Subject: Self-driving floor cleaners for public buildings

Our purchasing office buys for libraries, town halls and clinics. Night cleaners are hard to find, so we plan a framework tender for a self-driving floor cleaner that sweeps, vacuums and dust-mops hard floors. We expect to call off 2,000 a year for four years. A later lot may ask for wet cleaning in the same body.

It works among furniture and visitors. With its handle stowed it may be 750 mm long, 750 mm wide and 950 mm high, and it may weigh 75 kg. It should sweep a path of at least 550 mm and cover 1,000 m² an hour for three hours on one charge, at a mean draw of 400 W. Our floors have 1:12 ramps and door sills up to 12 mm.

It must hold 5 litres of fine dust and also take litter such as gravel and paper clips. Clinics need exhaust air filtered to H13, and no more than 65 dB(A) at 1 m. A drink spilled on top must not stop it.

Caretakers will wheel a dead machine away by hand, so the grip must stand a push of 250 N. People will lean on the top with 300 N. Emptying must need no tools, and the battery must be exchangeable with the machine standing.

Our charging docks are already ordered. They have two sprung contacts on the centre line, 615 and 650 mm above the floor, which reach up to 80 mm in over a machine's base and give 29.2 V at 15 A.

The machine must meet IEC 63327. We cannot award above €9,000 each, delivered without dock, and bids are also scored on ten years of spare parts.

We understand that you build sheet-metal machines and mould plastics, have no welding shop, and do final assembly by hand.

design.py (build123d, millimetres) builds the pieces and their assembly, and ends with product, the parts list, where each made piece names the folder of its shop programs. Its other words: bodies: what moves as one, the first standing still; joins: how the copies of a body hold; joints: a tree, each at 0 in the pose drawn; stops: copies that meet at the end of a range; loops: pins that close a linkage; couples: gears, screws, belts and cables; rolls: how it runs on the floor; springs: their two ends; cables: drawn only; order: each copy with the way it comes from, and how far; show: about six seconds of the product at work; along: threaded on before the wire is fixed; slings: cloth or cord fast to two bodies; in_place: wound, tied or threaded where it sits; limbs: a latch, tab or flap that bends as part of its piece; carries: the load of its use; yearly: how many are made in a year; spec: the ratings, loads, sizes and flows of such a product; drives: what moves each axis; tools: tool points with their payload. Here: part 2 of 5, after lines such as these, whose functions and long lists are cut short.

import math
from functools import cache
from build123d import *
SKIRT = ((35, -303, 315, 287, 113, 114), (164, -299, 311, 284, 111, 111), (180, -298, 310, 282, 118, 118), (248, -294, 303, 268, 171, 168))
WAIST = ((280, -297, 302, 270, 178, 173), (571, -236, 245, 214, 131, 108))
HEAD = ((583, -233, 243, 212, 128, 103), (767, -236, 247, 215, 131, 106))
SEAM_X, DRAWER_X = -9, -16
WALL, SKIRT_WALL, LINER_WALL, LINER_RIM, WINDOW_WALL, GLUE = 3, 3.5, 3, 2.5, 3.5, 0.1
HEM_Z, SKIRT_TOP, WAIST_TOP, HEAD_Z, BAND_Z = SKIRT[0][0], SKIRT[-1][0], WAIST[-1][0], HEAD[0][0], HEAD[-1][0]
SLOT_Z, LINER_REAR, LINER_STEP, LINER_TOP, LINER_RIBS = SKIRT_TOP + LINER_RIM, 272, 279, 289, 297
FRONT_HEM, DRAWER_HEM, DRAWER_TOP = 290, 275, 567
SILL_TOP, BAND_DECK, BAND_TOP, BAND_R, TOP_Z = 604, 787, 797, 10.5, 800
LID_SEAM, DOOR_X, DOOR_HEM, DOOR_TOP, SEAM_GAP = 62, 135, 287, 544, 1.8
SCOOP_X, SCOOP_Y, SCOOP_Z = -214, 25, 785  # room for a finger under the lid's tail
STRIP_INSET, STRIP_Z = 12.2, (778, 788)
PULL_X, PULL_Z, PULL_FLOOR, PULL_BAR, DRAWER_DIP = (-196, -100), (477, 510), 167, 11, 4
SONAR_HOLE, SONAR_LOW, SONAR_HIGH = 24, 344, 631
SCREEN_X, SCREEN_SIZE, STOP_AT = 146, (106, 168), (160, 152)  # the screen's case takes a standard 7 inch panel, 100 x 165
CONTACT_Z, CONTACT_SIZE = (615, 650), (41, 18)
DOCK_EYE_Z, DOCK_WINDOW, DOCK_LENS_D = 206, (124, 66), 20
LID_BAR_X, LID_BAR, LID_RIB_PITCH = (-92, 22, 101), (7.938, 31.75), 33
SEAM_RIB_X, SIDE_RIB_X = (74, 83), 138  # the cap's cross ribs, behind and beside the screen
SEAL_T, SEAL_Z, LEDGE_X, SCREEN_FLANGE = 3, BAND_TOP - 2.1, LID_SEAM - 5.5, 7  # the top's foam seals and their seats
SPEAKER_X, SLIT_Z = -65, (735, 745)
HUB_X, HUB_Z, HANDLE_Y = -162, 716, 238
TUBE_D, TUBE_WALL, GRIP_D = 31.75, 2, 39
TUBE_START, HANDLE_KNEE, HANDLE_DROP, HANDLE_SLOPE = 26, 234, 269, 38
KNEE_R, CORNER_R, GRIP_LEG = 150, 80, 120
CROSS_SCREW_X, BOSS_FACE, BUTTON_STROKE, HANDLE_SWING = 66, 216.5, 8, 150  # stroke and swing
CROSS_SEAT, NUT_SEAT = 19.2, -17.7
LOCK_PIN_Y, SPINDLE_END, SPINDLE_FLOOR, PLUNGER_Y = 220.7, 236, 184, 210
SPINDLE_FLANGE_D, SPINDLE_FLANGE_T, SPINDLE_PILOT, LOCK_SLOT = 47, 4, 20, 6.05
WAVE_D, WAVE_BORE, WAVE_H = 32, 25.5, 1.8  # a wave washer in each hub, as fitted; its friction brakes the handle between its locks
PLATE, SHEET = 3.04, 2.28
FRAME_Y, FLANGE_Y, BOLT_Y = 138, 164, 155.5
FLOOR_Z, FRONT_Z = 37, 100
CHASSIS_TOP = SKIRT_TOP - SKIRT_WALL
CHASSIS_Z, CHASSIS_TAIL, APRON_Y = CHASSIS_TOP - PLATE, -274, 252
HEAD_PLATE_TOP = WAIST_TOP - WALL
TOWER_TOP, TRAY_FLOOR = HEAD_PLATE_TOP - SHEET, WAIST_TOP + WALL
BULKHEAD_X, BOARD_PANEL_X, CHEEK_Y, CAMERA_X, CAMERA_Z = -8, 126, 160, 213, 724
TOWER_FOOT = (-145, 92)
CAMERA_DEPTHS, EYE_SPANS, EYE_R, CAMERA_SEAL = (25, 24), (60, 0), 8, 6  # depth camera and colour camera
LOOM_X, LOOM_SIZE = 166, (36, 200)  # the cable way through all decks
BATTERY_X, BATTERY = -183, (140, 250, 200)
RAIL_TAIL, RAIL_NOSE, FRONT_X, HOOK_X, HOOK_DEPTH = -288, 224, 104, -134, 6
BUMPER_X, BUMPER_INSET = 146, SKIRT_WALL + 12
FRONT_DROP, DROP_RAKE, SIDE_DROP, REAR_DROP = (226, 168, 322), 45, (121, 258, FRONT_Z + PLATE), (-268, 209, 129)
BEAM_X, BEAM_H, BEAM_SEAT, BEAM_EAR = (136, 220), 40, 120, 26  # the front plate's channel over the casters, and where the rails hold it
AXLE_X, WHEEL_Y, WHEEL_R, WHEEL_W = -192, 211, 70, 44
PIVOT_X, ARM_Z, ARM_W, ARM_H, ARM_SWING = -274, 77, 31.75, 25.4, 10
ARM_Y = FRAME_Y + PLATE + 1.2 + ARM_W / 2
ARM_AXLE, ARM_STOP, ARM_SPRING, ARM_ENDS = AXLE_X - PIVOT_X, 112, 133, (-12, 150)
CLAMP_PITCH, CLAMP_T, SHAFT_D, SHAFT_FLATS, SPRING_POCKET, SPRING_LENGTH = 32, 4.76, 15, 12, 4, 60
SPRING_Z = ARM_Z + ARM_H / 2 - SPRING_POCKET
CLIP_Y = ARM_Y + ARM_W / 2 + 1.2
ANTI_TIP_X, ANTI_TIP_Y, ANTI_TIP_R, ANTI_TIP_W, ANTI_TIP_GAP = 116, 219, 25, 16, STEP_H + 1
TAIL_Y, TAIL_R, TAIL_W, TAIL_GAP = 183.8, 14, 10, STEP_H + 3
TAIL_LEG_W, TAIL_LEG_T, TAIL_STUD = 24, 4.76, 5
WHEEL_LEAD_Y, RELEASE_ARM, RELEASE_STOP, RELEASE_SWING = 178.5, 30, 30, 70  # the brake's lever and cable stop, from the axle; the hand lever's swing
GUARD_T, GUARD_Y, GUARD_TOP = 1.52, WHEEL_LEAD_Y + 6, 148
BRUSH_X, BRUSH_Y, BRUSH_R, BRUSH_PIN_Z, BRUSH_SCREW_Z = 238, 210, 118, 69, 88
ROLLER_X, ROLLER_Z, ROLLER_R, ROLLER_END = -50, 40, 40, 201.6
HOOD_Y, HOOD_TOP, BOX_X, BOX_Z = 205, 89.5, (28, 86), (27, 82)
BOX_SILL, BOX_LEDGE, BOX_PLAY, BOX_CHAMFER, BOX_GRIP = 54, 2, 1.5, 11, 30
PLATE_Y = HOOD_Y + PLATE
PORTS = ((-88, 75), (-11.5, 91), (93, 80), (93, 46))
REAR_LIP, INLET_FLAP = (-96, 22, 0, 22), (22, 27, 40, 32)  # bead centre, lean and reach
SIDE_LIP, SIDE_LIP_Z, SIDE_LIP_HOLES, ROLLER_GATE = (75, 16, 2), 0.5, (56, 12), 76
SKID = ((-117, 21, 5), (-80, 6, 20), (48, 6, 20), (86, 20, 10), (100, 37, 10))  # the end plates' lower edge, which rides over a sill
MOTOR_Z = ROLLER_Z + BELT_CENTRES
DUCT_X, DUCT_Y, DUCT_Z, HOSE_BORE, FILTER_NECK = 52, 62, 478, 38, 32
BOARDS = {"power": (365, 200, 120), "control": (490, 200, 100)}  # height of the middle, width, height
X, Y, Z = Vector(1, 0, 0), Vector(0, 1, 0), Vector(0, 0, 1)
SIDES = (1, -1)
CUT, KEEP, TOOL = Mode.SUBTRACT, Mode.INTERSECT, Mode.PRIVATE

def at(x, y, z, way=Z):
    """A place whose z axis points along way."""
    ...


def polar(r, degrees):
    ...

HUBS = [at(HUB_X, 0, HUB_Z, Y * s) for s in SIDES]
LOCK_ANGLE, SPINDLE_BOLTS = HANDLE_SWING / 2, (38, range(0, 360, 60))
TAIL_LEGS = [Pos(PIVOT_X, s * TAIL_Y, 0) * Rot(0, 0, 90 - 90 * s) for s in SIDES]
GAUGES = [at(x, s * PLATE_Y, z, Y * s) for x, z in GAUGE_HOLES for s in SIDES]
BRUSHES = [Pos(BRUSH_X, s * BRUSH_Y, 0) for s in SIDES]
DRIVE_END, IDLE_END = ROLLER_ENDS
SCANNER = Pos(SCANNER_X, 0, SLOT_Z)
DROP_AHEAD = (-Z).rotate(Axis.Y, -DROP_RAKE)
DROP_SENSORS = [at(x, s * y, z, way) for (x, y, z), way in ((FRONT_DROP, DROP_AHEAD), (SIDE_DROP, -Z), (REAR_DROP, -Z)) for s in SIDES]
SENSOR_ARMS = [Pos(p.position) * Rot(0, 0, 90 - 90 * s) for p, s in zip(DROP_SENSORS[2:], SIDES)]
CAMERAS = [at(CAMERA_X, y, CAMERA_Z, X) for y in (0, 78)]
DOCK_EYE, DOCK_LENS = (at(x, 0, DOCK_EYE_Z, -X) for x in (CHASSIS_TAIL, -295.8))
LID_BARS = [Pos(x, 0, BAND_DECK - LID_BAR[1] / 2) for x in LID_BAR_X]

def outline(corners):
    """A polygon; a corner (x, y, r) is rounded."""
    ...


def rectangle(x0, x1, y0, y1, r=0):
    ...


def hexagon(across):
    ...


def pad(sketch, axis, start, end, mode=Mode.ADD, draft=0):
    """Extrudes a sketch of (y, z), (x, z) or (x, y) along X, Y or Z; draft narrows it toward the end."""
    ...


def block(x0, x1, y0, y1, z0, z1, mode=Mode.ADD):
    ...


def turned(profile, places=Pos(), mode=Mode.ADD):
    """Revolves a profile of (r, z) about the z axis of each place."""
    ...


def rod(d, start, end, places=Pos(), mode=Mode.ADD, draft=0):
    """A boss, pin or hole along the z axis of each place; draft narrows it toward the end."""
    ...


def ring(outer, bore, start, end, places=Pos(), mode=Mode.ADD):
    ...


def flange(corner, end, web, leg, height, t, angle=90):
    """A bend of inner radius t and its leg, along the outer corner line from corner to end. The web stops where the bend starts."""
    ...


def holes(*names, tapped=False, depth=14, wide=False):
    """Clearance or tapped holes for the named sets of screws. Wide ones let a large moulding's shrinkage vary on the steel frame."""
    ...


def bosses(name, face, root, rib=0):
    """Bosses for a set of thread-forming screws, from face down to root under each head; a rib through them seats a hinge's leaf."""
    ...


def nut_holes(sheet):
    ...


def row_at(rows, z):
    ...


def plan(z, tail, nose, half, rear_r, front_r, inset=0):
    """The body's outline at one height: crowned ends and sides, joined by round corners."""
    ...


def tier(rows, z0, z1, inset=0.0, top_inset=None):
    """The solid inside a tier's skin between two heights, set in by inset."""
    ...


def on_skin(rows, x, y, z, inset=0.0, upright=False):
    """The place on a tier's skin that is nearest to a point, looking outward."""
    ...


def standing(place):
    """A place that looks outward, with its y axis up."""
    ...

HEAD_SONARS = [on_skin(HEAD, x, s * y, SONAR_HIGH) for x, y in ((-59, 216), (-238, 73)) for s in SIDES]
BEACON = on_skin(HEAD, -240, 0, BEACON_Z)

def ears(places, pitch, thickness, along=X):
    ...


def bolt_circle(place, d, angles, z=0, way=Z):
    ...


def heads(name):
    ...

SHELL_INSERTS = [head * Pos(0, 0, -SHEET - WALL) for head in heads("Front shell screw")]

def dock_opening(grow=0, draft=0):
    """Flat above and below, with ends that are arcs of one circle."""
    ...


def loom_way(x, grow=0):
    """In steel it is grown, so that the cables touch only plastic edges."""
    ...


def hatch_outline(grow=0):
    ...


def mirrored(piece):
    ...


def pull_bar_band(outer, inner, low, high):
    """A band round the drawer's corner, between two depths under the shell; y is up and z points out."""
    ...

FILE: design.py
def make_pull_bar():
    """The finger lip, cemented behind the upper edge of a pull's opening."""
    with BuildPart() as bar:
        add(pull_bar_band(0, WALL, -20, 20))
        pad(rectangle(-48, 48, -PULL_BAR, 8, 2), "Z", 4, -20, KEEP)
    return bar.part


def make_filler_flap():
    """A blank where a wet version would be filled, with its thumb tab and vent."""
    middle = sum(PULL_X) / 2
    with BuildPart() as flap:
        pad(rectangle(*PULL_X, PULL_Z[1], DRAWER_TOP, 2.5), "Y", -150, -250)
        pad(rectangle(middle + 10, middle + 26, DRAWER_TOP - 5, DRAWER_TOP + 3, 2), "Y", -150, -250)
        add(tier(WAIST, 440, WAIST_TOP), mode=KEEP)
        add(tier(WAIST, 440, WAIST_TOP, WALL), mode=CUT)
        rod(3, 150, 250, at(middle, 0, DRAWER_TOP - 11, -Y), CUT)
    return flap.part


def make_port_cover():
    """A blank where a wet version would meet the dock's tube."""
    with BuildPart() as cover:
        pad(rectangle(-62, 62, 511, DRAWER_TOP, 8), "X", -200, -300)
        add(tier(WAIST, 440, WAIST_TOP, -4.2), mode=KEEP)
        add(tier(WAIST, 440, WAIST_TOP, -GLUE), mode=CUT)
        pad(rectangle(-25, 25, 539, 544, 2), "X", -200, -300, CUT)
    return cover.part


def make_dock_window():
    """Tinted polycarbonate, drawn along X and taped inside the skirt."""
    with BuildPart() as window:
        add(dock_opening(4, 1))
        add(tier(SKIRT, 140, SKIRT_TOP, SKIRT_WALL + GLUE), mode=KEEP)
        add(dock_opening(-0.1, 1) & tier(SKIRT, 140, SKIRT_TOP, -0.3))
        add(tier(SKIRT, 140, SKIRT_TOP, SKIRT_WALL + 2), mode=CUT)
        add(dock_opening(-2.4, 1) & tier(SKIRT, 140, SKIRT_TOP, 2.5), mode=CUT)
        rod(DOCK_LENS_D + 2 * GLUE, 0, 5, DOCK_LENS, CUT)
        rod(DOCK_LENS_D - 3, 0, -5, DOCK_LENS, CUT)
    return window.part


def tray_wells(grow, z):
    """The floor dips to the head plate under the computer, the camera mast and its own screws."""
    wells = [pad(rectangle(x0 - grow, x1 + grow, -y - grow, y + grow, 5 + grow), "Z", z, z + WALL, TOOL) for x0, x1, y in ((-122, 42, 86), (CAMERA_X - 30, CAMERA_X + 2, 44))]
    return wells + rod(9 + 2 * grow, z - WAIST_TOP, z + WALL - WAIST_TOP, heads("Head tray screw"), TOOL)


def tray_ways(grow=0):
    """For the cheeks' feet and the cables."""
    return [*(rectangle(-143 - grow, 100 + grow, s * (116 - grow), s * (CHEEK_Y + 5 + grow), 3 + grow) for s in SIDES), loom_way(LOOM_X - 14, grow)]


def make_head_tray(drilled=True):
    """Its rim is the black band under the head. A kerb rings each way through its floor, and the computer's well drains onto the dust chamber."""
    with BuildPart() as tray:
        add(tier(HEAD, WAIST_TOP, HEAD_Z, WALL))
        add(tier(HEAD, TRAY_FLOOR, HEAD_Z + 1, 2 * WALL), mode=CUT)
        add(tray_wells(WALL, HEAD_PLATE_TOP))
        add(tray_wells(0, WAIST_TOP), mode=CUT)
        bosses("Head screw", WALL, 13)
        for kerb, way in zip(tray_ways(2.4), tray_ways()):
            pad(kerb, "Z", TRAY_FLOOR, TRAY_FLOOR + 7, draft=1)
            pad(way, "Z", WAIST_TOP, TRAY_FLOOR + 8, CUT, draft=1)
        rod(5, HEAD_PLATE_TOP, WAIST_TOP, [Pos(-55, s * 81) for s in SIDES], CUT)
        rod(10, -1, -10.5, SHELL_INSERTS, draft=1)
        rod(5, 0, -8, SHELL_INSERTS, CUT)
        holes("Head tray screw", "Computer screw", "Mast screw", wide=True)
        if drilled:
            holes("Band screw", depth=5)
    return tray.part


def side_openings(side):
    """The speaker's slits and the handle spindle's hole."""
    slits = [pad(rectangle(SPEAKER_X - 24, SPEAKER_X + 24, z - 2.3, z + 2.3, 2.2), "Y", side * 200, side * 400, TOOL) for z in SLIT_Z]
    return [*slits, rod(SPINDLE_FLANGE_D + 3, 172, 400, HUBS[side < 0], TOOL)]


def contact_openings():
    w, h = (v / 2 + 0.3 for v in CONTACT_SIZE)
    return [block(-222, -400, -w, w, z - h, z + h, TOOL) for z in CONTACT_Z]


def make_head_shell(drilled=True):
    with BuildPart() as shell:
        add(tier(HEAD, HEAD_Z, BAND_Z))
        add(tier(HEAD, HEAD_Z + WALL, BAND_Z + 1, WALL), mode=CUT)
        extrude(Face(plan(*HEAD[0], 23)), 5, dir=Z, mode=CUT)
        block(-400, SEAM_X, -400, 400, 0, TOP_Z, KEEP)
        add([*side_openings(1), *side_openings(-1), *contact_openings()], mode=CUT)
        if drilled:
            rod(SONAR_HOLE, 5, -8, HEAD_SONARS, CUT)
            rod(5.1, 5, -8, BEACON, CUT)
        holes("Head screw", depth=4)
    return shell.part


def hub_boss(inset):
    """Seen from the side it is a stadium that fades into the head's flat."""
    sections = [Plane.XZ.offset(-y) * rectangle(HUB_X - r, HUB_X + 40 + r, HUB_Z - r, HUB_Z + r, r - 0.5) for y, r in ((160, 43 - inset), (BOSS_FACE - inset, 31 - inset))]
    return Solid.make_loft([s.wire() for s in sections], ruled=True)


def make_left_hub_boss():
    with BuildPart() as boss:
        add(hub_boss(0))
        add(hub_boss(2.5), mode=CUT)
        add(tier(HEAD, HEAD_Z, TOP_Z, -GLUE), mode=CUT)
        rod(51.4, 205, 220, HUBS[0], CUT)
    return boss.part


def make_right_hub_boss():
    return mirrored(make_left_hub_boss())


def make_window_sill(drilled=True):
    """The window is taped to its lip; the screws in the black band hold its four tabs."""
    with BuildPart() as sill:
        add(tier(HEAD, HEAD_Z, SILL_TOP))
        add(tier(HEAD, HEAD_Z - 1, SILL_TOP - WALL, 2.6, 3.4), mode=CUT)
        extrude(Face(plan(*row_at(HEAD, SILL_TOP), 14)), 5, dir=-Z, mode=CUT)
        add(tier(HEAD, SILL_TOP - 1, SILL_TOP + 7, WINDOW_WALL + GLUE, WINDOW_WALL + 0.4) - tier(HEAD, SILL_TOP - 2, SILL_TOP + 8, 6.2))
        tab = pad(rectangle(-3.2, 3.2, -10, -2.8), "Y", 24, -4, TOOL, draft=0.7)
        add([standing(p) * tab for p in heads("Band screw")])
        if drilled:
            rod(2.3, -2, -12, heads("Band screw"), CUT)
        block(SEAM_X + 0.5, 400, -400, 400, 0, TOP_Z, KEEP)
    return sill.part


def camera_eye(k, grow=0):
    r = EYE_R + grow
    return rectangle(-EYE_SPANS[k] / 2 - r, EYE_SPANS[k] / 2 + r, -r, r, r - 0.5)


def camera_ports():
    return [pad(Pos(camera.position.Y, CAMERA_Z) * camera_eye(k), "X", CAMERA_X + CAMERA_DEPTHS[k], 400, TOOL) for k, camera in enumerate(CAMERAS)]


def make_window():
    with BuildPart() as window:
        add(tier(HEAD, SILL_TOP, BAND_Z))
        add(tier(HEAD, SILL_TOP - 1, BAND_Z + 1, WINDOW_WALL), mode=CUT)
        block(SEAM_X + 0.5, 400, -400, 400, 0, TOP_Z, KEEP)
        add(camera_ports(), mode=CUT)
    return window.part


def make_camera_gasket(k):
    """Foam, squeezed from 6 to 4.5 between a camera and the window."""
    with BuildPart() as gasket:
        pad(camera_eye(k, 8.5), "Z", 0, CAMERA_SEAL)
        pad(camera_eye(k, 0.5), "Z", 0, CAMERA_SEAL, CUT)
    return gasket.part


def crown(z0, z1, inset, top_inset, edge=0):
    """A slab with the outline of the head's rim."""
    slab = Solid.make_loft([plan(z, *HEAD[-1][1:], t) for z, t in ((z0, inset), (z1, top_inset))], ruled=True)
    return slab.fillet(edge, slab.edges().group_by(Axis.Z)[-1]) if edge else slab


BAND_BAR = (-10, 30)  # it lies on the middle lid bar


def finger_scoop(grow):
    return pad(rectangle(-260, SCOOP_X + grow, -SCOOP_Y - grow, SCOOP_Y + grow, 8 + grow), "Z", SCOOP_Z - grow, TOP_Z, TOOL, draft=-3)


def make_light_band():
    """Opal SAN, lit from the wall under its deck."""
    with BuildPart() as band:
        add(crown(BAND_Z, BAND_TOP, -2, -1.4, BAND_R))
        add(crown(BAND_Z - 1, BAND_TOP - WALL, 1.2, 1.8, BAND_R - WALL), mode=CUT)
        add(crown(STRIP_Z[0] - 1, BAND_TOP - 1, STRIP_INSET + 0.3, STRIP_INSET))
        add(crown(STRIP_Z[0] - 2, BAND_DECK, STRIP_INSET + 1.9, STRIP_INSET + 2.1), mode=CUT)
        add(crown(BAND_DECK + WALL, BAND_TOP + 1, 15.3, 15), mode=CUT)
        add(crown(BAND_DECK - 1, BAND_TOP, 46, 46) - block(*BAND_BAR, -300, 300, 0, TOP_Z, TOOL), mode=CUT)
        add(finger_scoop(WALL) & crown(BAND_Z, BAND_TOP, -0.4, 0.2, BAND_R))
        add(finger_scoop(0), mode=CUT)
        middle = Pos(sum(BAND_BAR) / 2, 0)
        rod(24, BAND_DECK + 1, BAND_TOP, middle, draft=10)  # the lid rests on it
        rod(18, BAND_DECK, BAND_TOP - WALL, middle, CUT, draft=10)
        # ribs, whose tabs steady the head shell and the window
        rib = pad(rectangle(-1.5, 1.5, -14, 1), "Y", 29, -6, TOOL, draft=0.6) & pad([(0.3, 0), (20, 0), (28, -6), (28, -9.3), (-6, -8.5), (-6, -4.6), (0.3, -3.9)], "X", -2, 2, TOOL)
        spots = ((-240, 60), (-200, 185), (-30, 220), (15, 220), (215, 185), (250, 60))
        add([standing(on_skin(HEAD, x, s * y, BAND_Z, upright=True)) * rib for x, y in spots for s in SIDES])
        rod(40, BAND_DECK - 1, BAND_DECK + WALL + 1, Pos(*STOP_AT), CUT)
        holes("Top screw", "Cap screw", depth=4)
    return band.part


def top_panel(x0, x1):
    add(crown(BAND_TOP, TOP_Z, 10, 10.1, 0.8))
    block(x0, x1, -300, 300, 0, TOP_Z + 1, KEEP)


SEAM_HALF = 199


def make_top_cap():
    """A ledge reaches under the lid and carries the seam's seal. Its ribs seat the hinges, and stand on the foremost lid bar and the band's deck."""
    edge, under, deck = LID_SEAM + SEAM_GAP / 2, SEAL_Z - 2.6, BAND_DECK + WALL
    outer, inner = (head.position.Y for head in heads("Lid hinge screw")[:2])
    lines = [rectangle(edge + 1, end, s * y - 0.9, s * y + 0.9) for y, end in ((inner, 240), (outer, SIDE_RIB_X)) for s in SIDES]
    lines += [rectangle(x - 0.9, x + 0.9, -inner, inner) for x in SEAM_RIB_X]
    lines += [rectangle(SIDE_RIB_X - 0.9, SIDE_RIB_X + 0.9, s * inner, s * 210) for s in SIDES]
    with BuildPart() as cap:
        for rib in lines:
            pad(rib, "Z", BAND_TOP, BAND_DECK, draft=0.6)
        add(crown(BAND_DECK - 1, deck, 60, 48) + crown(deck, BAND_TOP + 1, 18, 17), mode=KEEP)
        top_panel(edge, 300)
        pad([(LEDGE_X, under), (edge + 2.5, under), (edge + 2.6, BAND_TOP), (edge, BAND_TOP), (edge - 0.2, SEAL_Z), (LEDGE_X, SEAL_Z)], "Y", -SEAM_HALF, SEAM_HALF)
        for s in SIDES:  # draft on the ledge's ends
            pad([(s * (SEAM_HALF - 0.3), under), (s * (SEAM_HALF - 0.2), BAND_TOP), (s * (SEAM_HALF + 1), BAND_TOP), (s * (SEAM_HALF + 1), under)], "X", 0, 100, CUT)
        length, width = (v / 2 + 0.3 for v in SCREEN_SIZE)
        pad(rectangle(SCREEN_X - length, SCREEN_X + length, -width, width, 3), "Z", BAND_TOP - 1, TOP_Z + 1, CUT)
        rod(22.3, BAND_TOP - 1, TOP_Z + 1, Pos(*STOP_AT), CUT)  # IEC 60947 panel hole
        bosses("Cap screw", WALL, 11)
        bosses("Screen screw", 2, 10)
        bosses("Lid hinge screw", 2.5, 13)
    return cap.part


def make_top_lid():
    """Its ribs stand on two lid bars and run out toward the rim."""
    edge, half = LID_SEAM - SEAM_GAP / 2, 4.5 * LID_RIB_PITCH
    lines = [rectangle(-230, LEDGE_X - 4.5, y - 0.9, y + 0.9) for y in (k * LID_RIB_PITCH - half for k in range(10))]
    lines += [rectangle(x - 0.9, x + 0.9, -half, half) for x in (-140, LID_BAR_X[0], -50, BAND_BAR[1] - 3)]
    with BuildPart() as lid:
        for rib in lines:
            pad(rib, "Z", BAND_TOP, BAND_DECK, draft=0.6)
        add(crown(BAND_DECK - 1, BAND_TOP + 1, 68, 24), mode=KEEP)
        pad([(BAND_BAR[0] - 10, BAND_DECK), (BAND_BAR[0] - 1, BAND_DECK + WALL), (edge, BAND_DECK + WALL), (edge, BAND_DECK)], "Y", -300, 300, CUT)
        top_panel(-300, edge)
        pad([(edge - 0.8, BAND_TOP), (edge, BAND_TOP), (edge, BAND_TOP + 0.8)], "Y", -300, 300, CUT)
        bosses("Lid screw", 2.5, 13, 20)
        bosses("Stay screw", 0, 11, 20)
    return lid.part


def make_lid_bar():
    """Flat bar on edge between the cheeks."""
    ends = [LID_BARS[0].inverse() * head for head in heads("Lid bar screw")[:4]]
    with BuildPart() as bar:
        Box(LID_BAR[0], 2 * CHEEK_Y, LID_BAR[1])
        rod(4, -PLATE, -PLATE - 11, ends, CUT)
        rod(3.3, -PLATE, -PLATE - 13, ends, CUT)
    return bar.part


def make_seam_seal():
    """Closed-cell foam, which the shut lid squeezes from 3 to 2.1."""
    with BuildPart() as seal:
        pad(rectangle(0, 6, -SEAM_HALF - 0.6, SEAM_HALF + 0.6, 0.5), "Z", 0, SEAL_T)
    return seal.part


def screen_outline(grow=0):
    length, width = (v / 2 + grow for v in SCREEN_SIZE)
    return rectangle(-length, length, -width, width, 3 + grow)


def make_screen_gasket():
    """Closed-cell foam between the screen's flange and the cap, squeezed from 3 to 2.1."""
    with BuildPart() as gasket:
        pad(screen_outline(SCREEN_FLANGE - 0.5), "Z", 0, SEAL_T)
        pad(screen_outline(0.3), "Z", 0, SEAL_T, CUT)
    return gasket.part


def make_sonar_bezel():
    """A rubber grommet that keeps the shell's ringing from the sensor."""
    with BuildPart() as bezel:
        r = SONAR_HOLE / 2
        turned([(9.7, -8), (r, -8), (r + 1, -3.3), (r, -3.3), (r, 0), (18, 0), (17, 1.8), (9.7, 1.8)])
    return bezel.part


CONTACT_T, CONTACT_X, CONTACT_DEPTH = 1.21, -235.5, 22
THERMISTORS = [Pos(CONTACT_X + CONTACT_DEPTH, 13, z - CONTACT_SIZE[1] / 2 + CONTACT_T) for z in CONTACT_Z]


def make_charging_contact():
    """A rigid copper channel, set in its block with epoxy; its lead is soldered into the hole in its tail."""
    w, h = (v / 2 for v in CONTACT_SIZE)
    with BuildPart() as contact:
        block(0, CONTACT_T, -w, w, 2 * CONTACT_T - h, h - 2 * CONTACT_T)
        for s in SIDES:
            flange((0, -w, s * h), (0, w, s * h), -Z * s, X, CONTACT_DEPTH, CONTACT_T)
        rod(4.2, -h, h, Pos(CONTACT_DEPTH - 5, 0), CUT)
    return contact.part


def make_contact_block():
    """Cemented inside the head shell."""
    w, h = (v / 2 for v in CONTACT_SIZE)
    with BuildPart() as holder:
        pad(rectangle(-34, 34, CONTACT_Z[0] - 20, CONTACT_Z[1] + 20, 5), "X", -240, -226.5, draft=1)
        add(tier(HEAD, HEAD_Z, BAND_Z, WALL + GLUE), mode=KEEP)
        for z in CONTACT_Z:
            for s in SIDES:
                block(-240, -220, -w - GLUE, w + GLUE, z + s * (h + GLUE), z + s * (h - CONTACT_T - GLUE), CUT)
    return holder.part


# ======== Handle
def handle_path():
    """The tube's centre line, from the hubs' axis."""
    run, fall = polar(HANDLE_DROP, -HANDLE_SLOPE)
    half = [Vector(TUBE_START, -HANDLE_Y, 0), Vector(HANDLE_KNEE, -HANDLE_Y, 0), Vector(HANDLE_KNEE + run, -HANDLE_Y, fall)]
    return FilletPolyline(*half, *(Vector(p.X, -p.Y, p.Z) for p in half[::-1]), radius=[KNEE_R, CORNER_R, CORNER_R, KNEE_R])


def handle_bar(d):
    path = handle_path()
    return Solid.sweep(Face(Wire.make_circle(d / 2, Plane(path @ 0, z_dir=path % 0))), path)


def make_handle_tube():
    outer, bore = handle_bar(TUBE_D), handle_bar(TUBE_D - 2 * TUBE_WALL)
    with BuildPart() as tube:
        add(outer)
        add(bore, mode=CUT)
        rod(5.2, -300, 300, at(CROSS_SCREW_X, 0, 0, Y), CUT)
    return tube.part


def make_handle_grip():
    """TPE, moulded over the tube."""
    path = FilletPolyline((-GRIP_LEG, -HANDLE_Y), (0, -HANDLE_Y), (0, HANDLE_Y), (-GRIP_LEG, HANDLE_Y), radius=CORNER_R)
    with BuildPart() as grip:
        with BuildSketch(Plane(path @ 0, x_dir=Z, z_dir=path % 0)):
            Circle(GRIP_D / 2)
            Circle(TUBE_D / 2, mode=CUT)
        sweep(path=path)
    return grip.part


KNUCKLE_LUG, KNUCKLE_IN, KNUCKLE_WEB, KNUCKLE_OUT, SOCKET_END, SOCKET_D, JOURNAL_D = -26.5, -20.7, (-14, -7), 17, 85, 31.9, 25


def knuckle_socket():
    return rod(SOCKET_D - 4, 17, 200, at(0, 0, 0, X), TOOL, draft=-1.3) - turned([(0, -30), (25.5, -30), (25.5, -8), (22, -4), (22, 30), (0, 30)], mode=TOOL)


def lock_notches(reach):
    notch = pad(rectangle(10, reach, -3.25, 3.25), "Z", KNUCKLE_LUG - 0.5, KNUCKLE_WEB[0], TOOL, draft=1)
    return [Rot(0, 0, s * LOCK_ANGLE) * notch for s in SIDES]


def make_handle_knuckle(drilled=True):
    """Die-cast. Notches in its inner face take the lock pin, stowed and raised, and a lug between them ends the swing."""
    with BuildPart() as knuckle:
        turned([(0, KNUCKLE_IN), (25.7, KNUCKLE_IN), (26.2, 0), (25.7, KNUCKLE_OUT, 5), (0, KNUCKLE_OUT)])
        turned([(0, 10), (20.5, 10), (20.5, SOCKET_END, 2), (0, SOCKET_END)], at(0, 0, 0, X))
        behind_pin = pad([(0, 0), polar(40, LOCK_ANGLE), (-40, 40), (-40, -40), polar(40, -LOCK_ANGLE)], "Z", KNUCKLE_IN, KNUCKLE_LUG, TOOL)
        add((rod(50.4, KNUCKLE_IN, KNUCKLE_LUG, mode=TOOL, draft=2) & behind_pin) - lock_notches(27))
        rod(37, KNUCKLE_WEB[1], KNUCKLE_OUT + 5, mode=CUT, draft=-1)
        rod(31, KNUCKLE_WEB[0], KNUCKLE_LUG - 1, mode=CUT, draft=-2)
        for end in KNUCKLE_WEB:
            rod(JOURNAL_D - 1.5, sum(KNUCKLE_WEB) / 2, end, mode=CUT, draft=-3)
        add(lock_notches(23.7), mode=CUT)
        coring = turned([(18.3, KNUCKLE_LUG), (22.9, KNUCKLE_LUG), (22.3, -10, 1), (18.9, -10, 1)], mode=TOOL)
        add([coring & pad(sector, "Z", KNUCKLE_LUG, -9, TOOL, draft=2) for sector in ([(3, 0), (30, -40), (30, 40)], rectangle(-30, -2, -30, 30))], mode=CUT)
        block(-30, -26, -10, 10, -10, 10, CUT)  # a flat for the gate
        add(knuckle_socket(), mode=CUT)
        rod(11, CROSS_SEAT, 25, Pos(CROSS_SCREW_X, 0), CUT)
        add(Pos(CROSS_SCREW_X, 0) * pad(hexagon(8.2), "Z", NUT_SEAT, -25, TOOL, draft=-2), mode=CUT)
        if drilled:
            rod(JOURNAL_D, KNUCKLE_IN, 0, mode=CUT)
            rod(SOCKET_D, TUBE_START - 0.3, SOCKET_END, at(0, 0, 0, X), CUT)  # bored, so that the tube doesn't rock
            rod(5.5, -25, 25, Pos(CROSS_SCREW_X, 0), CUT)
    return knuckle.part


SPINDLE_D, PLUNGER_D, SPINDLE_FOOT = 28, 12, CHEEK_Y + PLATE
CIRCLIP_Y = HANDLE_Y + KNUCKLE_WEB[1] + WAVE_H
SPINDLE = [(JOURNAL_D / 2 - 0.53, SPINDLE_END), (JOURNAL_D / 2 - 0.03, SPINDLE_END - 0.5), (JOURNAL_D / 2 - 0.03, HANDLE_Y + KNUCKLE_WEB[0] - 0.1),
           (SPINDLE_D / 2, HANDLE_Y + KNUCKLE_WEB[0] - 0.1), (SPINDLE_D / 2, SPINDLE_FOOT + SPINDLE_FLANGE_T), (SPINDLE_FLANGE_D / 2, SPINDLE_FOOT + SPINDLE_FLANGE_T),
           (SPINDLE_FLANGE_D / 2, SPINDLE_FOOT), (SPINDLE_PILOT / 2 - 0.1, SPINDLE_FOOT), (SPINDLE_PILOT / 2 - 0.1, CHEEK_Y + 0.5), (SPINDLE_PILOT / 2 - 0.6, CHEEK_Y)]


def shaft(profile):
    """Revolves an outside profile, closed along the axis."""
    turned([(0, profile[0][1]), *profile, (0, profile[-1][1])])


def make_handle_spindle():
    """A pilot centres it in the cheek, its flange takes the handle's torque by friction, and the lock pin slides in its cross slot."""
    with BuildPart() as spindle:
        shaft(SPINDLE)
        ring(30, 23.9, CIRCLIP_Y - 0.05, CIRCLIP_Y + 1.25, mode=CUT)  # DIN 471 groove
        rod(PLUNGER_D, SPINDLE_FLOOR, SPINDLE_END, mode=CUT)
        with BuildSketch(Plane.XZ):
            with Locations((0, LOCK_PIN_Y - BUTTON_STROKE / 2)):
                SlotCenterToCenter(BUTTON_STROKE, LOCK_SLOT, rotation=90)
        extrude(amount=SPINDLE_D, both=True, mode=CUT)
        rod(5.3, 0, SPINDLE_FLANGE_T, bolt_circle(Pos(), *SPINDLE_BOLTS, SPINDLE_FOOT), CUT)
    return spindle.part


BUTTON_FACE = HANDLE_Y + KNUCKLE_OUT + 1
PLUNGER = [(3.52, BUTTON_FACE - 2.5), (4.02, BUTTON_FACE - 3), (4.02, 240), (5.4, 240), (5.9, 239.5), (5.9, PLUNGER_Y)]


def make_lock_plunger():
    """It carries the lock pin, and the button on its knurled end."""
    with BuildPart() as plunger:
        shaft(PLUNGER)
        rod(5.98, -10, 10, at(0, 0, LOCK_PIN_Y, Y), CUT)
    return plunger.part


def make_handle_button():
    with BuildPart() as button:
        turned([(0, 0), (17.8, 0, 1.5), (18, -13), (16, -13), (15.8, -2.5), (6.2, -2.5), (6, -8.5), (4.03, -8.5), (3.975, -2.5), (0, -2.5)])
    return button.part


# ======== Frame: laser-cut, bent and zinc-plated steel
def window(x0, x1, y0, y1, axis="Y", start=100, end=200):
    pad(rectangle(x0, x1, y0, y1, 10), axis, start, end, CUT)


def socket_ways(sensors):
    """A drop sensor's socket stands through the sheet, in a hole that also passes its plug."""
    add([place * pad(rectangle(-3.7, 3.7, -5.2, 5.2, 1.5), "Z", -PLATE - 0.5, 0.5, TOOL) for place in sensors], mode=CUT)

@cache
def make_left_rail():
    """It arches over the cleaning deck, and its level edge keeps the lifted deck's carrier from tilting. A hook and a tab carry the battery tray."""
    out, top, foot, tray = FRAME_Y + PLATE, CHASSIS_Z - 2 * PLATE, FRONT_Z + 3 * PLATE, FLOOR_Z + SHEET
    seat_x, seat_z, (drop_x, drop_y, drop_z) = PIVOT_X + ARM_SPRING, SPRING_Z + SPRING_LENGTH, REAR_DROP
    throat, tip = HOOK_X - 0.3, HOOK_X + HOOK_DEPTH
    hook = [(HOOK_X - 8, FLOOR_Z - 8, 5), (tip, FLOOR_Z - 8, 3), (tip, FLOOR_Z - 1), (tip - 2, FLOOR_Z), (throat, FLOOR_Z), (throat, tray + 0.3)]
    arch = [(-113, tray + 0.3, 3), (-113, 125, 10), (ROLLER_X - 33, 186, 20), (ROLLER_X + 33, 186, 20), (-7, BEAM_SEAT, 10), (BEAM_X[0] + 6, BEAM_SEAT, 1.5), (BEAM_X[0] + 6, foot)]
    with BuildPart() as rail:
        pad([(RAIL_TAIL, tray + 2 * PLATE), (HOOK_X - 18, tray + 2 * PLATE, 10), *hook, *arch, (RAIL_NOSE, foot), (RAIL_NOSE, 200, 10), (205, top), (-240, top),
             (drop_x + 14, 200, 20), (drop_x + 14, drop_z - PLATE, 2), (RAIL_TAIL, drop_z - PLATE, 5)], "Y", FRAME_Y, out)
        flange((-240, FRAME_Y, CHASSIS_Z), (205, FRAME_Y, CHASSIS_Z), -Z, Y, FLANGE_Y - FRAME_Y, PLATE)
        flange((BEAM_X[0] + 6, FRAME_Y, FRONT_Z + PLATE), (RAIL_NOSE, FRAME_Y, FRONT_Z + PLATE), Z, Y, FLANGE_Y - FRAME_Y, PLATE)
        flange((RAIL_TAIL, out, tray), (RAIL_TAIL + 20, out, tray), Z, -Y, 31, PLATE)
        flange((PIVOT_X - 9, FRAME_Y, drop_z + PLATE), (drop_x + 9, FRAME_Y, drop_z + PLATE), -Z, Y, drop_y + 21 - FRAME_Y, PLATE)  # for the tail leg and a drop sensor
        pad([(PIVOT_X - 9, drop_y - 9), (drop_x - 4, drop_y + 21), (PIVOT_X - 9, drop_y + 21)], "Z", drop_z, drop_z + PLATE, CUT)
        block(seat_x - 17, seat_x + 17, FRAME_Y, out, seat_z - 34, seat_z + 2 * PLATE, CUT)
        flange((seat_x - 13.5, FRAME_Y, seat_z), (seat_x + 13.5, FRAME_Y, seat_z), Z, Y, 35, PLATE)  # spring seat
        rod(12.15, -1, 5, at(PIVOT_X, FRAME_Y, ARM_Z, Y), CUT)
        with BuildSketch(Plane.XZ.offset(-FRAME_Y)):  # the head of the arm's stop screw runs in this slot; its lower end sets the ride height
            SlotArc(Edge.make_circle(ARM_STOP, Plane((PIVOT_X, ARM_Z)), 0.1, ARM_SWING - 0.1), 10.6)
        extrude(amount=-PLATE, mode=CUT)
        for limits in ((-234, -178, 100, 212), (20, 80, 152, 215), (124, 196, 150, 215)):
            window(*limits, end=out)
        socket_ways(DROP_SENSORS[4:5])
        holes("Drop sensor screw", tapped=True, depth=6)
        holes("Tail leg screw", "Beam screw", depth=6)
        nut_holes("Left rail")
    return rail.part


def make_right_rail():
    return mirrored(make_left_rail())


def make_battery_tray():
    """Its flanges hold the battery on all sides. Its front ears slide back into the rails' hooks, and two screws from below hold its tail."""
    x0, x1 = (BATTERY_X + s * (BATTERY[0] / 2 + 0.5 + SHEET) for s in (-1, 1))
    half, bend = BATTERY[1] / 2 + 0.5 + SHEET, 2 * SHEET
    front_ear = [(HOOK_X - 3, half - bend), (HOOK_X - 3, FRAME_Y - 0.3), (HOOK_X, FRAME_Y - 0.3), (HOOK_X, FRAME_Y + PLATE + 0.5, 1), (x1 - bend, FRAME_Y + PLATE + 0.5, 2)]
    with BuildPart() as tray:
        pad(both_sides([(x0 + bend, 108), (RAIL_TAIL, 108, 4), (RAIL_TAIL, half, 4), (RAIL_TAIL + 20, half, 4), (x0, half - bend, 4), *front_ear]), "Z", FLOOR_Z, FLOOR_Z + SHEET)
        for s, x, length in ((1, x0, 104), (-1, x1, 125)):
            flange((x0 + 9, s * half, FLOOR_Z), (HOOK_X - 6, s * half, FLOOR_Z), -Y * s, Z, 24, SHEET)
            flange((x, -length, FLOOR_Z), (x, length, FLOOR_Z), X * s, Z, 24, SHEET)
        window(x0 + 26, x1 - 26, -95, 95, "Z", 0, 100)
        holes("Tray screw")
    return tray.part


def make_battery_cover():
    """Aluminium. It holds the battery down, and is the exhaust duct's floor."""
    with BuildPart() as cover:
        pad(hatch_outline(), "Z", CHASSIS_TOP, CHASSIS_TOP + SHEET)
        holes("Hatch screw")
    return cover.part


def make_battery_pad():
    """Foam under the cover, squeezed from 8 to 5.2."""
    with BuildPart() as foam:
        pad(rectangle(-10, 10, -60, 60, 4), "Z", 0, 8)
    return foam.part


def both_sides(half):
    return [*half, *((x, -y, *r) for x, y, *r in half[::-1])]


def nose_slab(z0, z1, inset):
    """A slab that follows the front of the skirt."""
    slab = Solid.extrude(Face(plan(z0, *row_at(SKIRT, FRONT_Z)[1:], inset)), Z * (z1 - z0))
    return slab & block(BUMPER_X, 400, -400, 400, z0, z1, TOOL)


def make_front_plate():
    """Two flanges make a channel of it over the casters: the rails bear on the rear one, and are bolted to the ears of the front one.
    Its rim backs the safety edge, and two legs carry the anti-tip wheels."""
    top, toe, (x0, x1) = FRONT_Z + PLATE, ANTI_TIP_R + ANTI_TIP_GAP - 11, BEAM_X
    rear, front, blank = FRAME_Y + PLATE + 4, FRAME_Y - 2 * PLATE, FRAME_Y + BEAM_EAR - 2
    with BuildPart() as plate:
        add(nose_slab(FRONT_Z, top, BUMPER_INSET))
        pad(both_sides([(x1 - 2 * PLATE, FRAME_Y, 3), (RAIL_NOSE, FRAME_Y, 3), (RAIL_NOSE, blank, 4), (262, blank, 8), (274, front, 8)]), "Z", FRONT_Z, top, CUT)
        block(x0 + 2 * PLATE, BUMPER_X, -rear, rear, FRONT_Z, top)
        flange((x0, -rear, FRONT_Z), (x0, rear, FRONT_Z), X, Z, BEAM_H, PLATE)
        flange((x1, -front, FRONT_Z), (x1, front, FRONT_Z), -X, Z, BEAM_H, PLATE)
        for s in SIDES:
            pad([(s * (FRAME_Y - 8), FRONT_Z + BEAM_H), (s * (FRAME_Y - 2), BEAM_SEAT, 2), (s * rear, BEAM_SEAT), (s * rear, FRONT_Z + BEAM_H)], "X", x0, x0 + PLATE, CUT)
            flange((x1, s * FRAME_Y, FRONT_Z + BEAM_H - BEAM_EAR), (x1, s * FRAME_Y, FRONT_Z + BEAM_H), -Y * s, -X, BEAM_EAR, PLATE)
            block(FRONT_X, BUMPER_X, s * (rear + PLATE), s * (ANTI_TIP_Y - 2 * PLATE), FRONT_Z, top)
            window(BUMPER_X + 20, 200, s * 180, s * 246, "Z", FRONT_Z, top)
            flange((FRONT_X, s * ANTI_TIP_Y, top), (BUMPER_X - 4, s * ANTI_TIP_Y, top), -Y * s, -Z, top - toe, PLATE)
        pad([(ANTI_TIP_X + 10, toe), (BUMPER_X - 4, toe), (BUMPER_X - 4, FRONT_Z - 20)], "Y", -300, 300, CUT)
        rod(25.3, 0, 200, BRUSHES, CUT)
        holes("Front plate screw", "Gearmotor screw")
        holes("Sensor arm screw", "Bumper screw", tapped=True)
        nut_holes("Front plate")
    return plate.part


def make_sensor_arm():
    """It holds a drop sensor outside the drive wheel's track."""
    with BuildPart() as arm:
        pad(rectangle(-8, 8, -86, 21, 3), "Z", 0, PLATE)
        socket_ways([at(0, 0, 0, -Z)])
        rod(3, 0, PLATE, ears([Pos()], 32, 0, Y), CUT)
        rod(3.4, 0, -PLATE, [SENSOR_ARMS[0].inverse() * head for head in heads("Sensor arm screw")[:2]], CUT)
    return arm.part


def make_chassis_plate():
    edge, tail = APRON_Y - 2 * PLATE, CHASSIS_TAIL + 2 * PLATE
    length, width = (v / 2 + 2 for v in BATTERY[:2])
    with BuildPart() as plate:
        pad(both_sides([(tail, 168, 20), (-170, edge, 20), (160, edge, 20), (245, 195, 30), (284, 110, 30)]), "Z", CHASSIS_Z, CHASSIS_TOP)
        for s, depth in ((1, 30), (-1, 198)):  # the right apron takes the service panel's magnets
            flange((-120, s * APRON_Y, CHASSIS_TOP), (112, s * APRON_Y, CHASSIS_TOP), -Y * s, -Z, depth, PLATE)
        flange((CHASSIS_TAIL, -28, CHASSIS_TOP), (CHASSIS_TAIL, 28, CHASSIS_TOP), X, -Z, 56, PLATE)
        window(-75, 65, 150, 220, "Y", -240, -260)
        pad([(-104, 0), (-104, 64, 10), (-76, 128, 10), (BOX_X[1] + 6, 128, 10), (BOX_X[1] + 6, 0)], "Y", -240, -260, CUT)  # way out for roller and debris box
        pad(Pos(BATTERY_X, 0) * rectangle(-length, length, -width, width, 4), "Z", CHASSIS_Z, CHASSIS_TOP, CUT)
        window(-88, -15, -120, 120, "Z", 0, 300)
        window(92, 134, -120, 120, "Z", 0, 300)
        for s in SIDES:
            for x0, x1 in ((-85, -15), (15, 135)):
                window(x0, x1, s * 175, s * 232, "Z", 0, 300)
            window(200, 254, s * 48, s * 124, "Z", 0, 300)
        pad(loom_way(LOOM_X, 3), "Z", 0, 300, CUT)
        rod(62, 0, 300, Pos(DUCT_X, DUCT_Y), CUT)
        rod(30, 1, -12, SCANNER, CUT)  # wider than the skirt's hole, which is the cable's bush
        holes("Chassis screw", "Tower screw", "Actuator screw")
        holes("Liner screw", "Scanner screw", "Dock camera screw", tapped=True)
        nut_holes("Chassis plate")
    return plate.part


def tower_side(s):
    y, out, foot, top = s * FRAME_Y, s * (FRAME_Y + SHEET), CHASSIS_TOP + 2 * SHEET, TOWER_TOP - 2 * SHEET
    x0, x1 = TOWER_FOOT
    # an arm holds a drop sensor, which looks far ahead through the scanner's slot
    sensor = DROP_SENSORS[s < 0]
    low, high = (Vector(sensor.position.X, y, sensor.position.Z) + sensor.x_axis.direction * u for u in (-11, 11))
    neck = [(p.X, p.Z, r) for end, back, r in ((low, 7, 3), (low, 0, 0), (high, 0, 0), (high, 14, 8)) for p in [end - DROP_AHEAD * (2 * SHEET + back)]]
    arm = [(BOARD_PANEL_X, LINER_TOP + 5), *neck, (BOARD_PANEL_X, 328, 5)]
    pad([(x0, foot), (x1, foot), (x1, LINER_TOP + 5, 3), *arm, (BOARD_PANEL_X, top, 3), (x0, top)], "Y", y, out)
    flange(low, high, -DROP_AHEAD, Y * s, FRONT_DROP[1] + 21 - FRAME_Y, SHEET)
    socket_ways([sensor])
    holes("Drop sensor screw", tapped=True, depth=6)
    flange((x0, y, CHASSIS_TOP), (x1, y, CHASSIS_TOP), Z, Y * s, FLANGE_Y - FRAME_Y, SHEET)
    flange((x0, out, TOWER_TOP), (105, out, TOWER_TOP), -Z, -Y * s, 24, SHEET)
    window(-112, -25, 300, 495, "Y", y, out)
    holes("Tower screw", "Bulkhead screw", "Board panel screw")
    nut_holes("Left tower" if s > 0 else "Right tower")


def make_left_tower():
    with BuildPart() as side:
        tower_side(1)
        window(28, 88, 335, 515)
    return side.part


def make_right_tower():
    """It carries the switchgear, behind the service door."""
    with BuildPart() as side:
        tower_side(-1)
    return side.part


def cross_wall(x, way, z0, z1):
    block(x, x + way * SHEET, 2 * SHEET - FRAME_Y, FRAME_Y - 2 * SHEET, z0, z1)
    for s in SIDES:
        flange((x, s * FRAME_Y, z0), (x, s * FRAME_Y, z1), -Y * s, X * way, 22, SHEET)


def make_bulkhead():
    with BuildPart() as wall:
        cross_wall(BULKHEAD_X, 1, 298, 558)
        rod(36, -5, 5, [at(BULKHEAD_X, s * DUCT_Y, DUCT_Z, X) for s in SIDES], CUT)
        window(-110, 110, 318, 436, "X", -20, 0)
        window(-110, 110, 518, 542, "X", -20, 0)
        nut_holes("Bulkhead")
    return wall.part


def make_board_panel():
    with BuildPart() as panel:
        cross_wall(BOARD_PANEL_X, -1, 303, 548)
        rod(4.2, 0, -14, heads("Board screw"), CUT)  # for self-clinching standoffs
        for z, w, h in BOARDS.values():
            window(18 - w / 2, w / 2 - 18, z + 18 - h / 2, z + h / 2 - 18, "X")
        nut_holes("Board panel")
    return panel.part


def make_head_plate():
    with BuildPart() as plate:
        pad(both_sides([(-146, 164, 8), (-4, 164, 5), (-4, 205, 5), (165, 202, 30), (215, 165, 30), (235, 100, 30)]), "Z", TOWER_TOP, HEAD_PLATE_TOP)
        for limits in ((-88, 8, -100, 100), (34, 114, -100, 100), (114, 196, 120, 168), (114, 196, -168, -120)):
            window(*limits, "Z", 0, 600)
        pad(loom_way(LOOM_X - 14, 3), "Z", 0, 600, CUT)
        holes("Head plate screw")
        holes("Front shell screw", wide=True)
        nut_holes("Head plate")
    return plate.part


@cache
def make_left_cheek():
    """It carries the handle's spindle, a speaker, the lid bars and the top."""
    out, foot, top = CHEEK_Y + PLATE, HEAD_PLATE_TOP + 2 * PLATE, BAND_DECK - 2 * PLATE
    with BuildPart() as cheek:
        pad([(-140, foot), (80, foot), (80, 610, 20), (LID_BAR_X[-1] + 13, top, 5), (-128, top), (HUB_X - 29, HUB_Z + 20, 15), (HUB_X - 29, HUB_Z - 20, 15), (-140, 600, 20)], "Y", CHEEK_Y, out)
        flange((-140, out, HEAD_PLATE_TOP), (80, out, HEAD_PLATE_TOP), Z, -Y, 25, PLATE)
        flange((-125, CHEEK_Y, BAND_DECK), (38, CHEEK_Y, BAND_DECK), -Z, Y, 23, PLATE)
        pad([(-90, 600, 10), (50, 600, 10), (78, 750, 10), (-16, 750, 10), (-16, 712, 10), (-90, 712, 10)], "Y", CHEEK_Y, out, CUT)
        holes("Cheek screw", "Lid bar screw")
        rod(SPINDLE_PILOT, CHEEK_Y, out, HUBS[0], CUT)
        nut_holes("Left cheek")
        holes("Top screw", "Speaker screw", tapped=True)
    return cheek.part


def make_right_cheek():
    return mirrored(make_left_cheek())


def make_camera_mast():
    foot = HEAD_PLATE_TOP + WALL
    with BuildPart() as mast:
        pad([(-40, foot + 2 * SHEET), (40, foot + 2 * SHEET), (40, CAMERA_Z - 45, 10), (96, CAMERA_Z - 14, 5), (96, CAMERA_Z + 14, 5), (-40, CAMERA_Z + 14, 5)], "X", CAMERA_X - SHEET, CAMERA_X)
        flange((CAMERA_X, -40, foot), (CAMERA_X, 40, foot), Z, -X, 26, SHEET)
        holes("Mast screw", "Camera screw")
    return mast.part


# ======== Wheel suspension
PIVOT_BAR, PIVOT_END = 15.875, TAIL_Y + TAIL_LEG_T + 1.5
PIVOT = [(5.47, PIVOT_END), (5.97, PIVOT_END - 0.5), (5.97, FRAME_Y), (PIVOT_BAR / 2, FRAME_Y)]


def make_pivot_shaft():
    """Its shoulders space the rails; both wheel arms swing on its ends, and the tail legs bear on its tips."""
    with BuildPart() as pivot:
        shaft([*PIVOT, *((r, -z) for r, z in PIVOT[::-1])])
        for s in SIDES:
            ring(14, 9, s * CLIP_Y, s * (CLIP_Y + 1.15), mode=CUT)  # DIN 6799 groove
    return pivot.part


ARM_BORE, ARM_SLOT_TOP, ARM_SEAT_D, ARM_THREAD, GUARD_THREAD = 14, WHEEL_R + SHAFT_FLATS / 2 - ARM_Z, 25, 14, 10.5


def make_wheel_arm():
    with BuildPart() as arm:
        block(*ARM_ENDS, -ARM_W / 2, ARM_W / 2, -ARM_H / 2, ARM_H / 2)
        block(ARM_AXLE - SHAFT_D / 2 - 0.03, ARM_AXLE + SHAFT_D / 2 + 0.03, -ARM_W, ARM_W, -ARM_H, ARM_SLOT_TOP, CUT)  # takes the motor's shaft on its flats
        with Locations([at(0, s * ARM_W / 2, 0, Y * s) for s in SIDES]):
            CounterSinkHole(ARM_BORE / 2, ARM_BORE / 2 + 0.4, counter_sink_angle=90)
        rod(ARM_SEAT_D, 0, -SPRING_POCKET, Pos(ARM_SPRING, 0, ARM_H / 2), CUT)
        # for the clamp screws, and for the stop screw on either side
        taps = [place for s in SIDES for place in (Pos(ARM_AXLE + s * CLAMP_PITCH / 2, 0, -ARM_H / 2), at(ARM_STOP, s * ARM_W / 2, 0, -Y * s))]
        rod(6, 0, ARM_THREAD, taps, CUT)
        rod(5, 0, ARM_H, taps, CUT)
        rod(6, 0, -GUARD_THREAD, ears([Pos(ARM_AXLE, 0)], CLAMP_PITCH, ARM_H / 2), CUT)
    return arm.part


def make_shaft_clamp():
    with BuildPart() as clamp:
        with BuildSketch():
            RectangleRounded(CLAMP_PITCH + 20, 28, 4)
            with GridLocations(CLAMP_PITCH, 0, 2, 1):
                Circle(3.3, mode=CUT)
        extrude(amount=CLAMP_T)
    return clamp.part


def make_lead_guard():
    """It stands on the wheel arm, between the wheel and the motor's lead and release cable. The gap between its feet is open, so no plug passes it."""
    inner, half, top = GUARD_Y - ARM_Y, CLAMP_PITCH / 2 + 8, GUARD_TOP - ARM_Z - ARM_H / 2
    outer, end = inner + GUARD_T, -RELEASE_ARM - 10
    with BuildPart() as guard:
        pad([(end, 2 * GUARD_T + 2, 3), (-half, 2 * GUARD_T + 2), (-half, 2 * GUARD_T), (half, 2 * GUARD_T), (12, top, 4), (end, top, 4)], "Y", inner, outer)
        block(-8, 8, inner, outer, 0, 2 * GUARD_T + 2, CUT)
        for s in SIDES:
            flange((s * 8, outer, 0), (s * half, outer, 0), Z, -Y, outer + 9, GUARD_T)
        rod(6.6, 0, GUARD_T, ears([Pos()], CLAMP_PITCH, 0), CUT)
    return guard.part


def make_tail_leg():
    """Its wheel catches the robot when a pull on the handle rears it, and behind a step down. The load goes into the pivot shaft, and the rail's tab keeps the leg upright."""
    top, axle, half, t = REAR_DROP[2], TAIL_R + TAIL_GAP, TAIL_LEG_W / 2, TAIL_LEG_T
    with BuildPart() as leg:
        pad([(-half, axle - 11, 10), (half, axle - 11, 10), (half, top - 2 * t), (-half, top - 2 * t)], "Y", 0, t)
        flange((-half, t, top), (half, t, top), -Z, -Y, 37, t)
        rod(12.15, 0, t, at(0, 0, ARM_Z, Y), CUT)
        rod(6, 0, t, at(0, 0, axle, Y), CUT)
        rod(3, 0, -PLATE - t, [TAIL_LEGS[0].inverse() * head for head in heads("Tail leg screw")[:2]], CUT)
    return leg.part


# ======== Side brushes
DRIVER_Z = (55, 97)
DRIVER = [(7.5, DRIVER_Z[1]), (8, DRIVER_Z[1] - 0.5), (8, DRIVER_Z[0])]


def make_brush_driver():
    """Steel, for the brush's magnet."""
    with BuildPart() as driver:
        shaft(DRIVER)
        rod(8.1, DRIVER_Z[1], DRIVER_Z[1] - 20, mode=CUT)
        rod(3.98, -10, 10, at(0, 0, BRUSH_PIN_Z, Y), CUT)
        rod(4, 0, 10, at(0, 0, BRUSH_SCREW_Z, X), CUT)
    return driver.part


def make_brush_hub():
    """Socket and magnet seat"""
    floor = DRIVER_Z[0]
    with BuildPart() as hub:
        turned([(8, 72), (38.5, 72, 4), (39, 48), (36.2, 48), (35.8, 69, 1.5), (11.3, 69), (11, floor - 2.5), (7.6, floor - 2.5), (7.5, floor - 5.5), (0, floor - 5.5),
                (0, floor - 3), (5.05, floor - 3), (5.05, floor), (8, floor)])
        pad(rectangle(-4.7, 4.7, -16.5, 16.5), "Z", 70, BRUSH_PIN_Z - 5, draft=1)
        pad(rectangle(-2.2, 2.2, -14, 14), "Z", 73, BRUSH_PIN_Z - 2.5, CUT, draft=1)  # the driver's cross pin lies here
        rod(16.2, floor, 73, mode=CUT, draft=-0.7)
    return hub.part


# ======== Cleaning deck
def lip_section(reach=REAR_LIP[3], play=0):
    with BuildSketch() as lip:
        Circle(2.5 + play)
        Rectangle(2 + 2 * play, reach, align=(Align.CENTER, Align.MAX))
    return lip.sketch


def hood_section():
    """An extrusion: the roller's arch, the debris box's bay, four screw ports and two grooves. Litter passes under the bay, and the roller throws it up the guide."""
    tail, ceiling, front, floor = ROLLER_X - 45, ROLLER_Z + 45, BOX_X[1] + 1, BOX_Z[0]
    lips, flap_x, bow = (REAR_LIP, INLET_FLAP), INLET_FLAP[0], front - BOX_CHAMFER
    outer = outline([(tail - 3, REAR_LIP[1]), (tail - 3, HOOD_TOP, 49), (front + 3, HOOD_TOP, 3), (front + 3, floor + BOX_CHAMFER - 1), (bow + 1, floor - 3, 4), (flap_x, floor - 3)])
    inner = outline([(tail, 0), (tail, ceiling, 45), (front, ceiling, 1), (front, floor + BOX_CHAMFER, 1), (bow, floor, 1), (flap_x, floor), (flap_x, 0)])
    guide = outline([(flap_x - 4.6, floor + 2), (flap_x, floor - 3), (BOX_X[0] - 0.5, floor - 3), (BOX_X[0] - 0.5, BOX_SILL), (BOX_X[0] - 2.5, BOX_SILL)])
    grooves = [Pos(x, z) * Rot(0, 0, -tilt) * lip_section(8, 0.15) for x, z, tilt, reach in lips]
    with BuildSketch() as section:
        add(outer)
        with Locations(*PORTS):
            Circle(5.2)
        add(inner, mode=CUT)
        add(guide)
        with Locations([lip[:2] for lip in lips]):
            Circle(5.2)
        add(grooves, mode=CUT)
        with Locations(*PORTS):
            Circle(2.1, mode=CUT)
    return section.sketch


def make_roller_hood():
    section = hood_section()
    with BuildPart() as hood:
        pad(section, "Y", -HOOD_Y, HOOD_Y)
        rod(33, 1, -6, Pos(DUCT_X, DUCT_Y, HOOD_TOP), CUT)
        holes("Hood screw", tapped=True, depth=PLATE + 12)
        holes("Carrier screw", "Spigot screw", tapped=True, depth=9)
    return hood.part


def make_floor_lip():
    """It seals the suction behind the roller."""
    section = lip_section()
    with BuildPart() as lip:
        pad(section, "Y", 0.2 - HOOD_Y, HOOD_Y - 0.2)
    return lip.part


def make_inlet_flap():
    """The ramp to the debris box. Air and grit rush in under it, 2 above the floor; larger litter lifts its fingers, which swing clear of the bristles."""
    neck, reach, half, fingers = lip_section(6), INLET_FLAP[3], HOOD_Y - 0.2, 12
    pitch = 2 * HOOD_Y / fingers
    with BuildPart() as flap:
        pad([(-1, -6), (-1.5, -7.5), (-0.75, -reach), (0.75, -reach), (1.5, -7.5), (1, -6)], "Y", -half, half)
        slit = pad(rectangle(-0.5, 0.5, -reach - 5, -10, 0.4), "X", -2, 2, TOOL)
        add([Pos(0, k * pitch - HOOD_Y) * slit for k in range(1, fingers)], mode=CUT)
        pad(neck, "Y", -half, half)
    return flap.part


def make_side_lip():
    """It seals the suction under an end of the roller."""
    (length, height, t), (pitch, level) = SIDE_LIP, SIDE_LIP_HOLES
    half = length / 2
    with BuildPart() as lip:
        pad([(-half, height, 1), (-half, 5, 1), (7 - half, 0, 3), (half - 7, 0, 3), (half, 5, 1), (half, height, 1)], "Z", 0, t)
        rod(3.2, 0, t, ears([Pos(0, level)], pitch, 0), CUT)
    return lip.part


def make_drive_plate():
    with BuildPart() as plate:
        pad([*SKID, (SKID[-1][0], 92, 8), (0, 100, 8), (-8, 158, 25), (-92, 158, 25), (SKID[0][0], 70, 20)], "Y", HOOD_Y, PLATE_Y)
        rod(34.2, 0, 300, DRIVE_END, CUT)
        with BuildSketch(Plane.XZ):  # slots, to tension the belt
            with Locations((ROLLER_X, MOTOR_Z)):
                SlotCenterToCenter(3, 25.4, rotation=90)
            with Locations([(p.position.X, p.position.Z) for p in heads("Motor screw")]):
                SlotCenterToCenter(3, 4.5, rotation=90)
        extrude(amount=-300, mode=CUT)
        holes("Hood screw", "Mop hinge screw", "Mop stop screw")
        holes("Housing screw", "Guard screw", "Left lip screw", tapped=True)
        rod(5, 1, -5, GAUGES[::2], CUT)
    return plate.part


def box_opening(grow=0):
    x0, x1, z0, z1 = BOX_X[0] - 0.6 - grow, BOX_X[1] + 0.6 + grow, BOX_Z[0] + BOX_LEDGE - grow, BOX_Z[1] + BOX_LEDGE + 1.2 + grow
    return outline([(x0, z0, 1), (x1 - BOX_CHAMFER, z0, 1), (x1, z0 + BOX_CHAMFER, 1), (x1, z1, 1), (x0, z1, 1)])


def make_access_plate():
    """The roller comes out through its gate, whose round corners lie behind the end cover's shoe. The debris box is lifted over the ledge of its own opening."""
    rear, front = (ROLLER_X + s * ROLLER_GATE / 2 for s in (-1, 1))
    gate = [(rear, 9, 6), (rear, ROLLER_Z), (front, ROLLER_Z), (front, SKID[2][1], 6)]
    with BuildPart() as plate:
        pad([SKID[0], *gate, *SKID[2:], (SKID[-1][0], 98, 8), (ROLLER_X + 15, 106, 20), (SKID[0][0], 106, 30)], "Y", -HOOD_Y, -PLATE_Y)
        rod(2 * ROLLER_R + 4, 0, 300, IDLE_END, CUT)
        pad(box_opening(), "Y", 0, -300, CUT)
        nut_holes("Access plate")
        holes("Hood screw", "Mop hinge screw", "Mop stop screw")
        rod(5, 1, -5, GAUGES[1::2], CUT)
    return plate.part
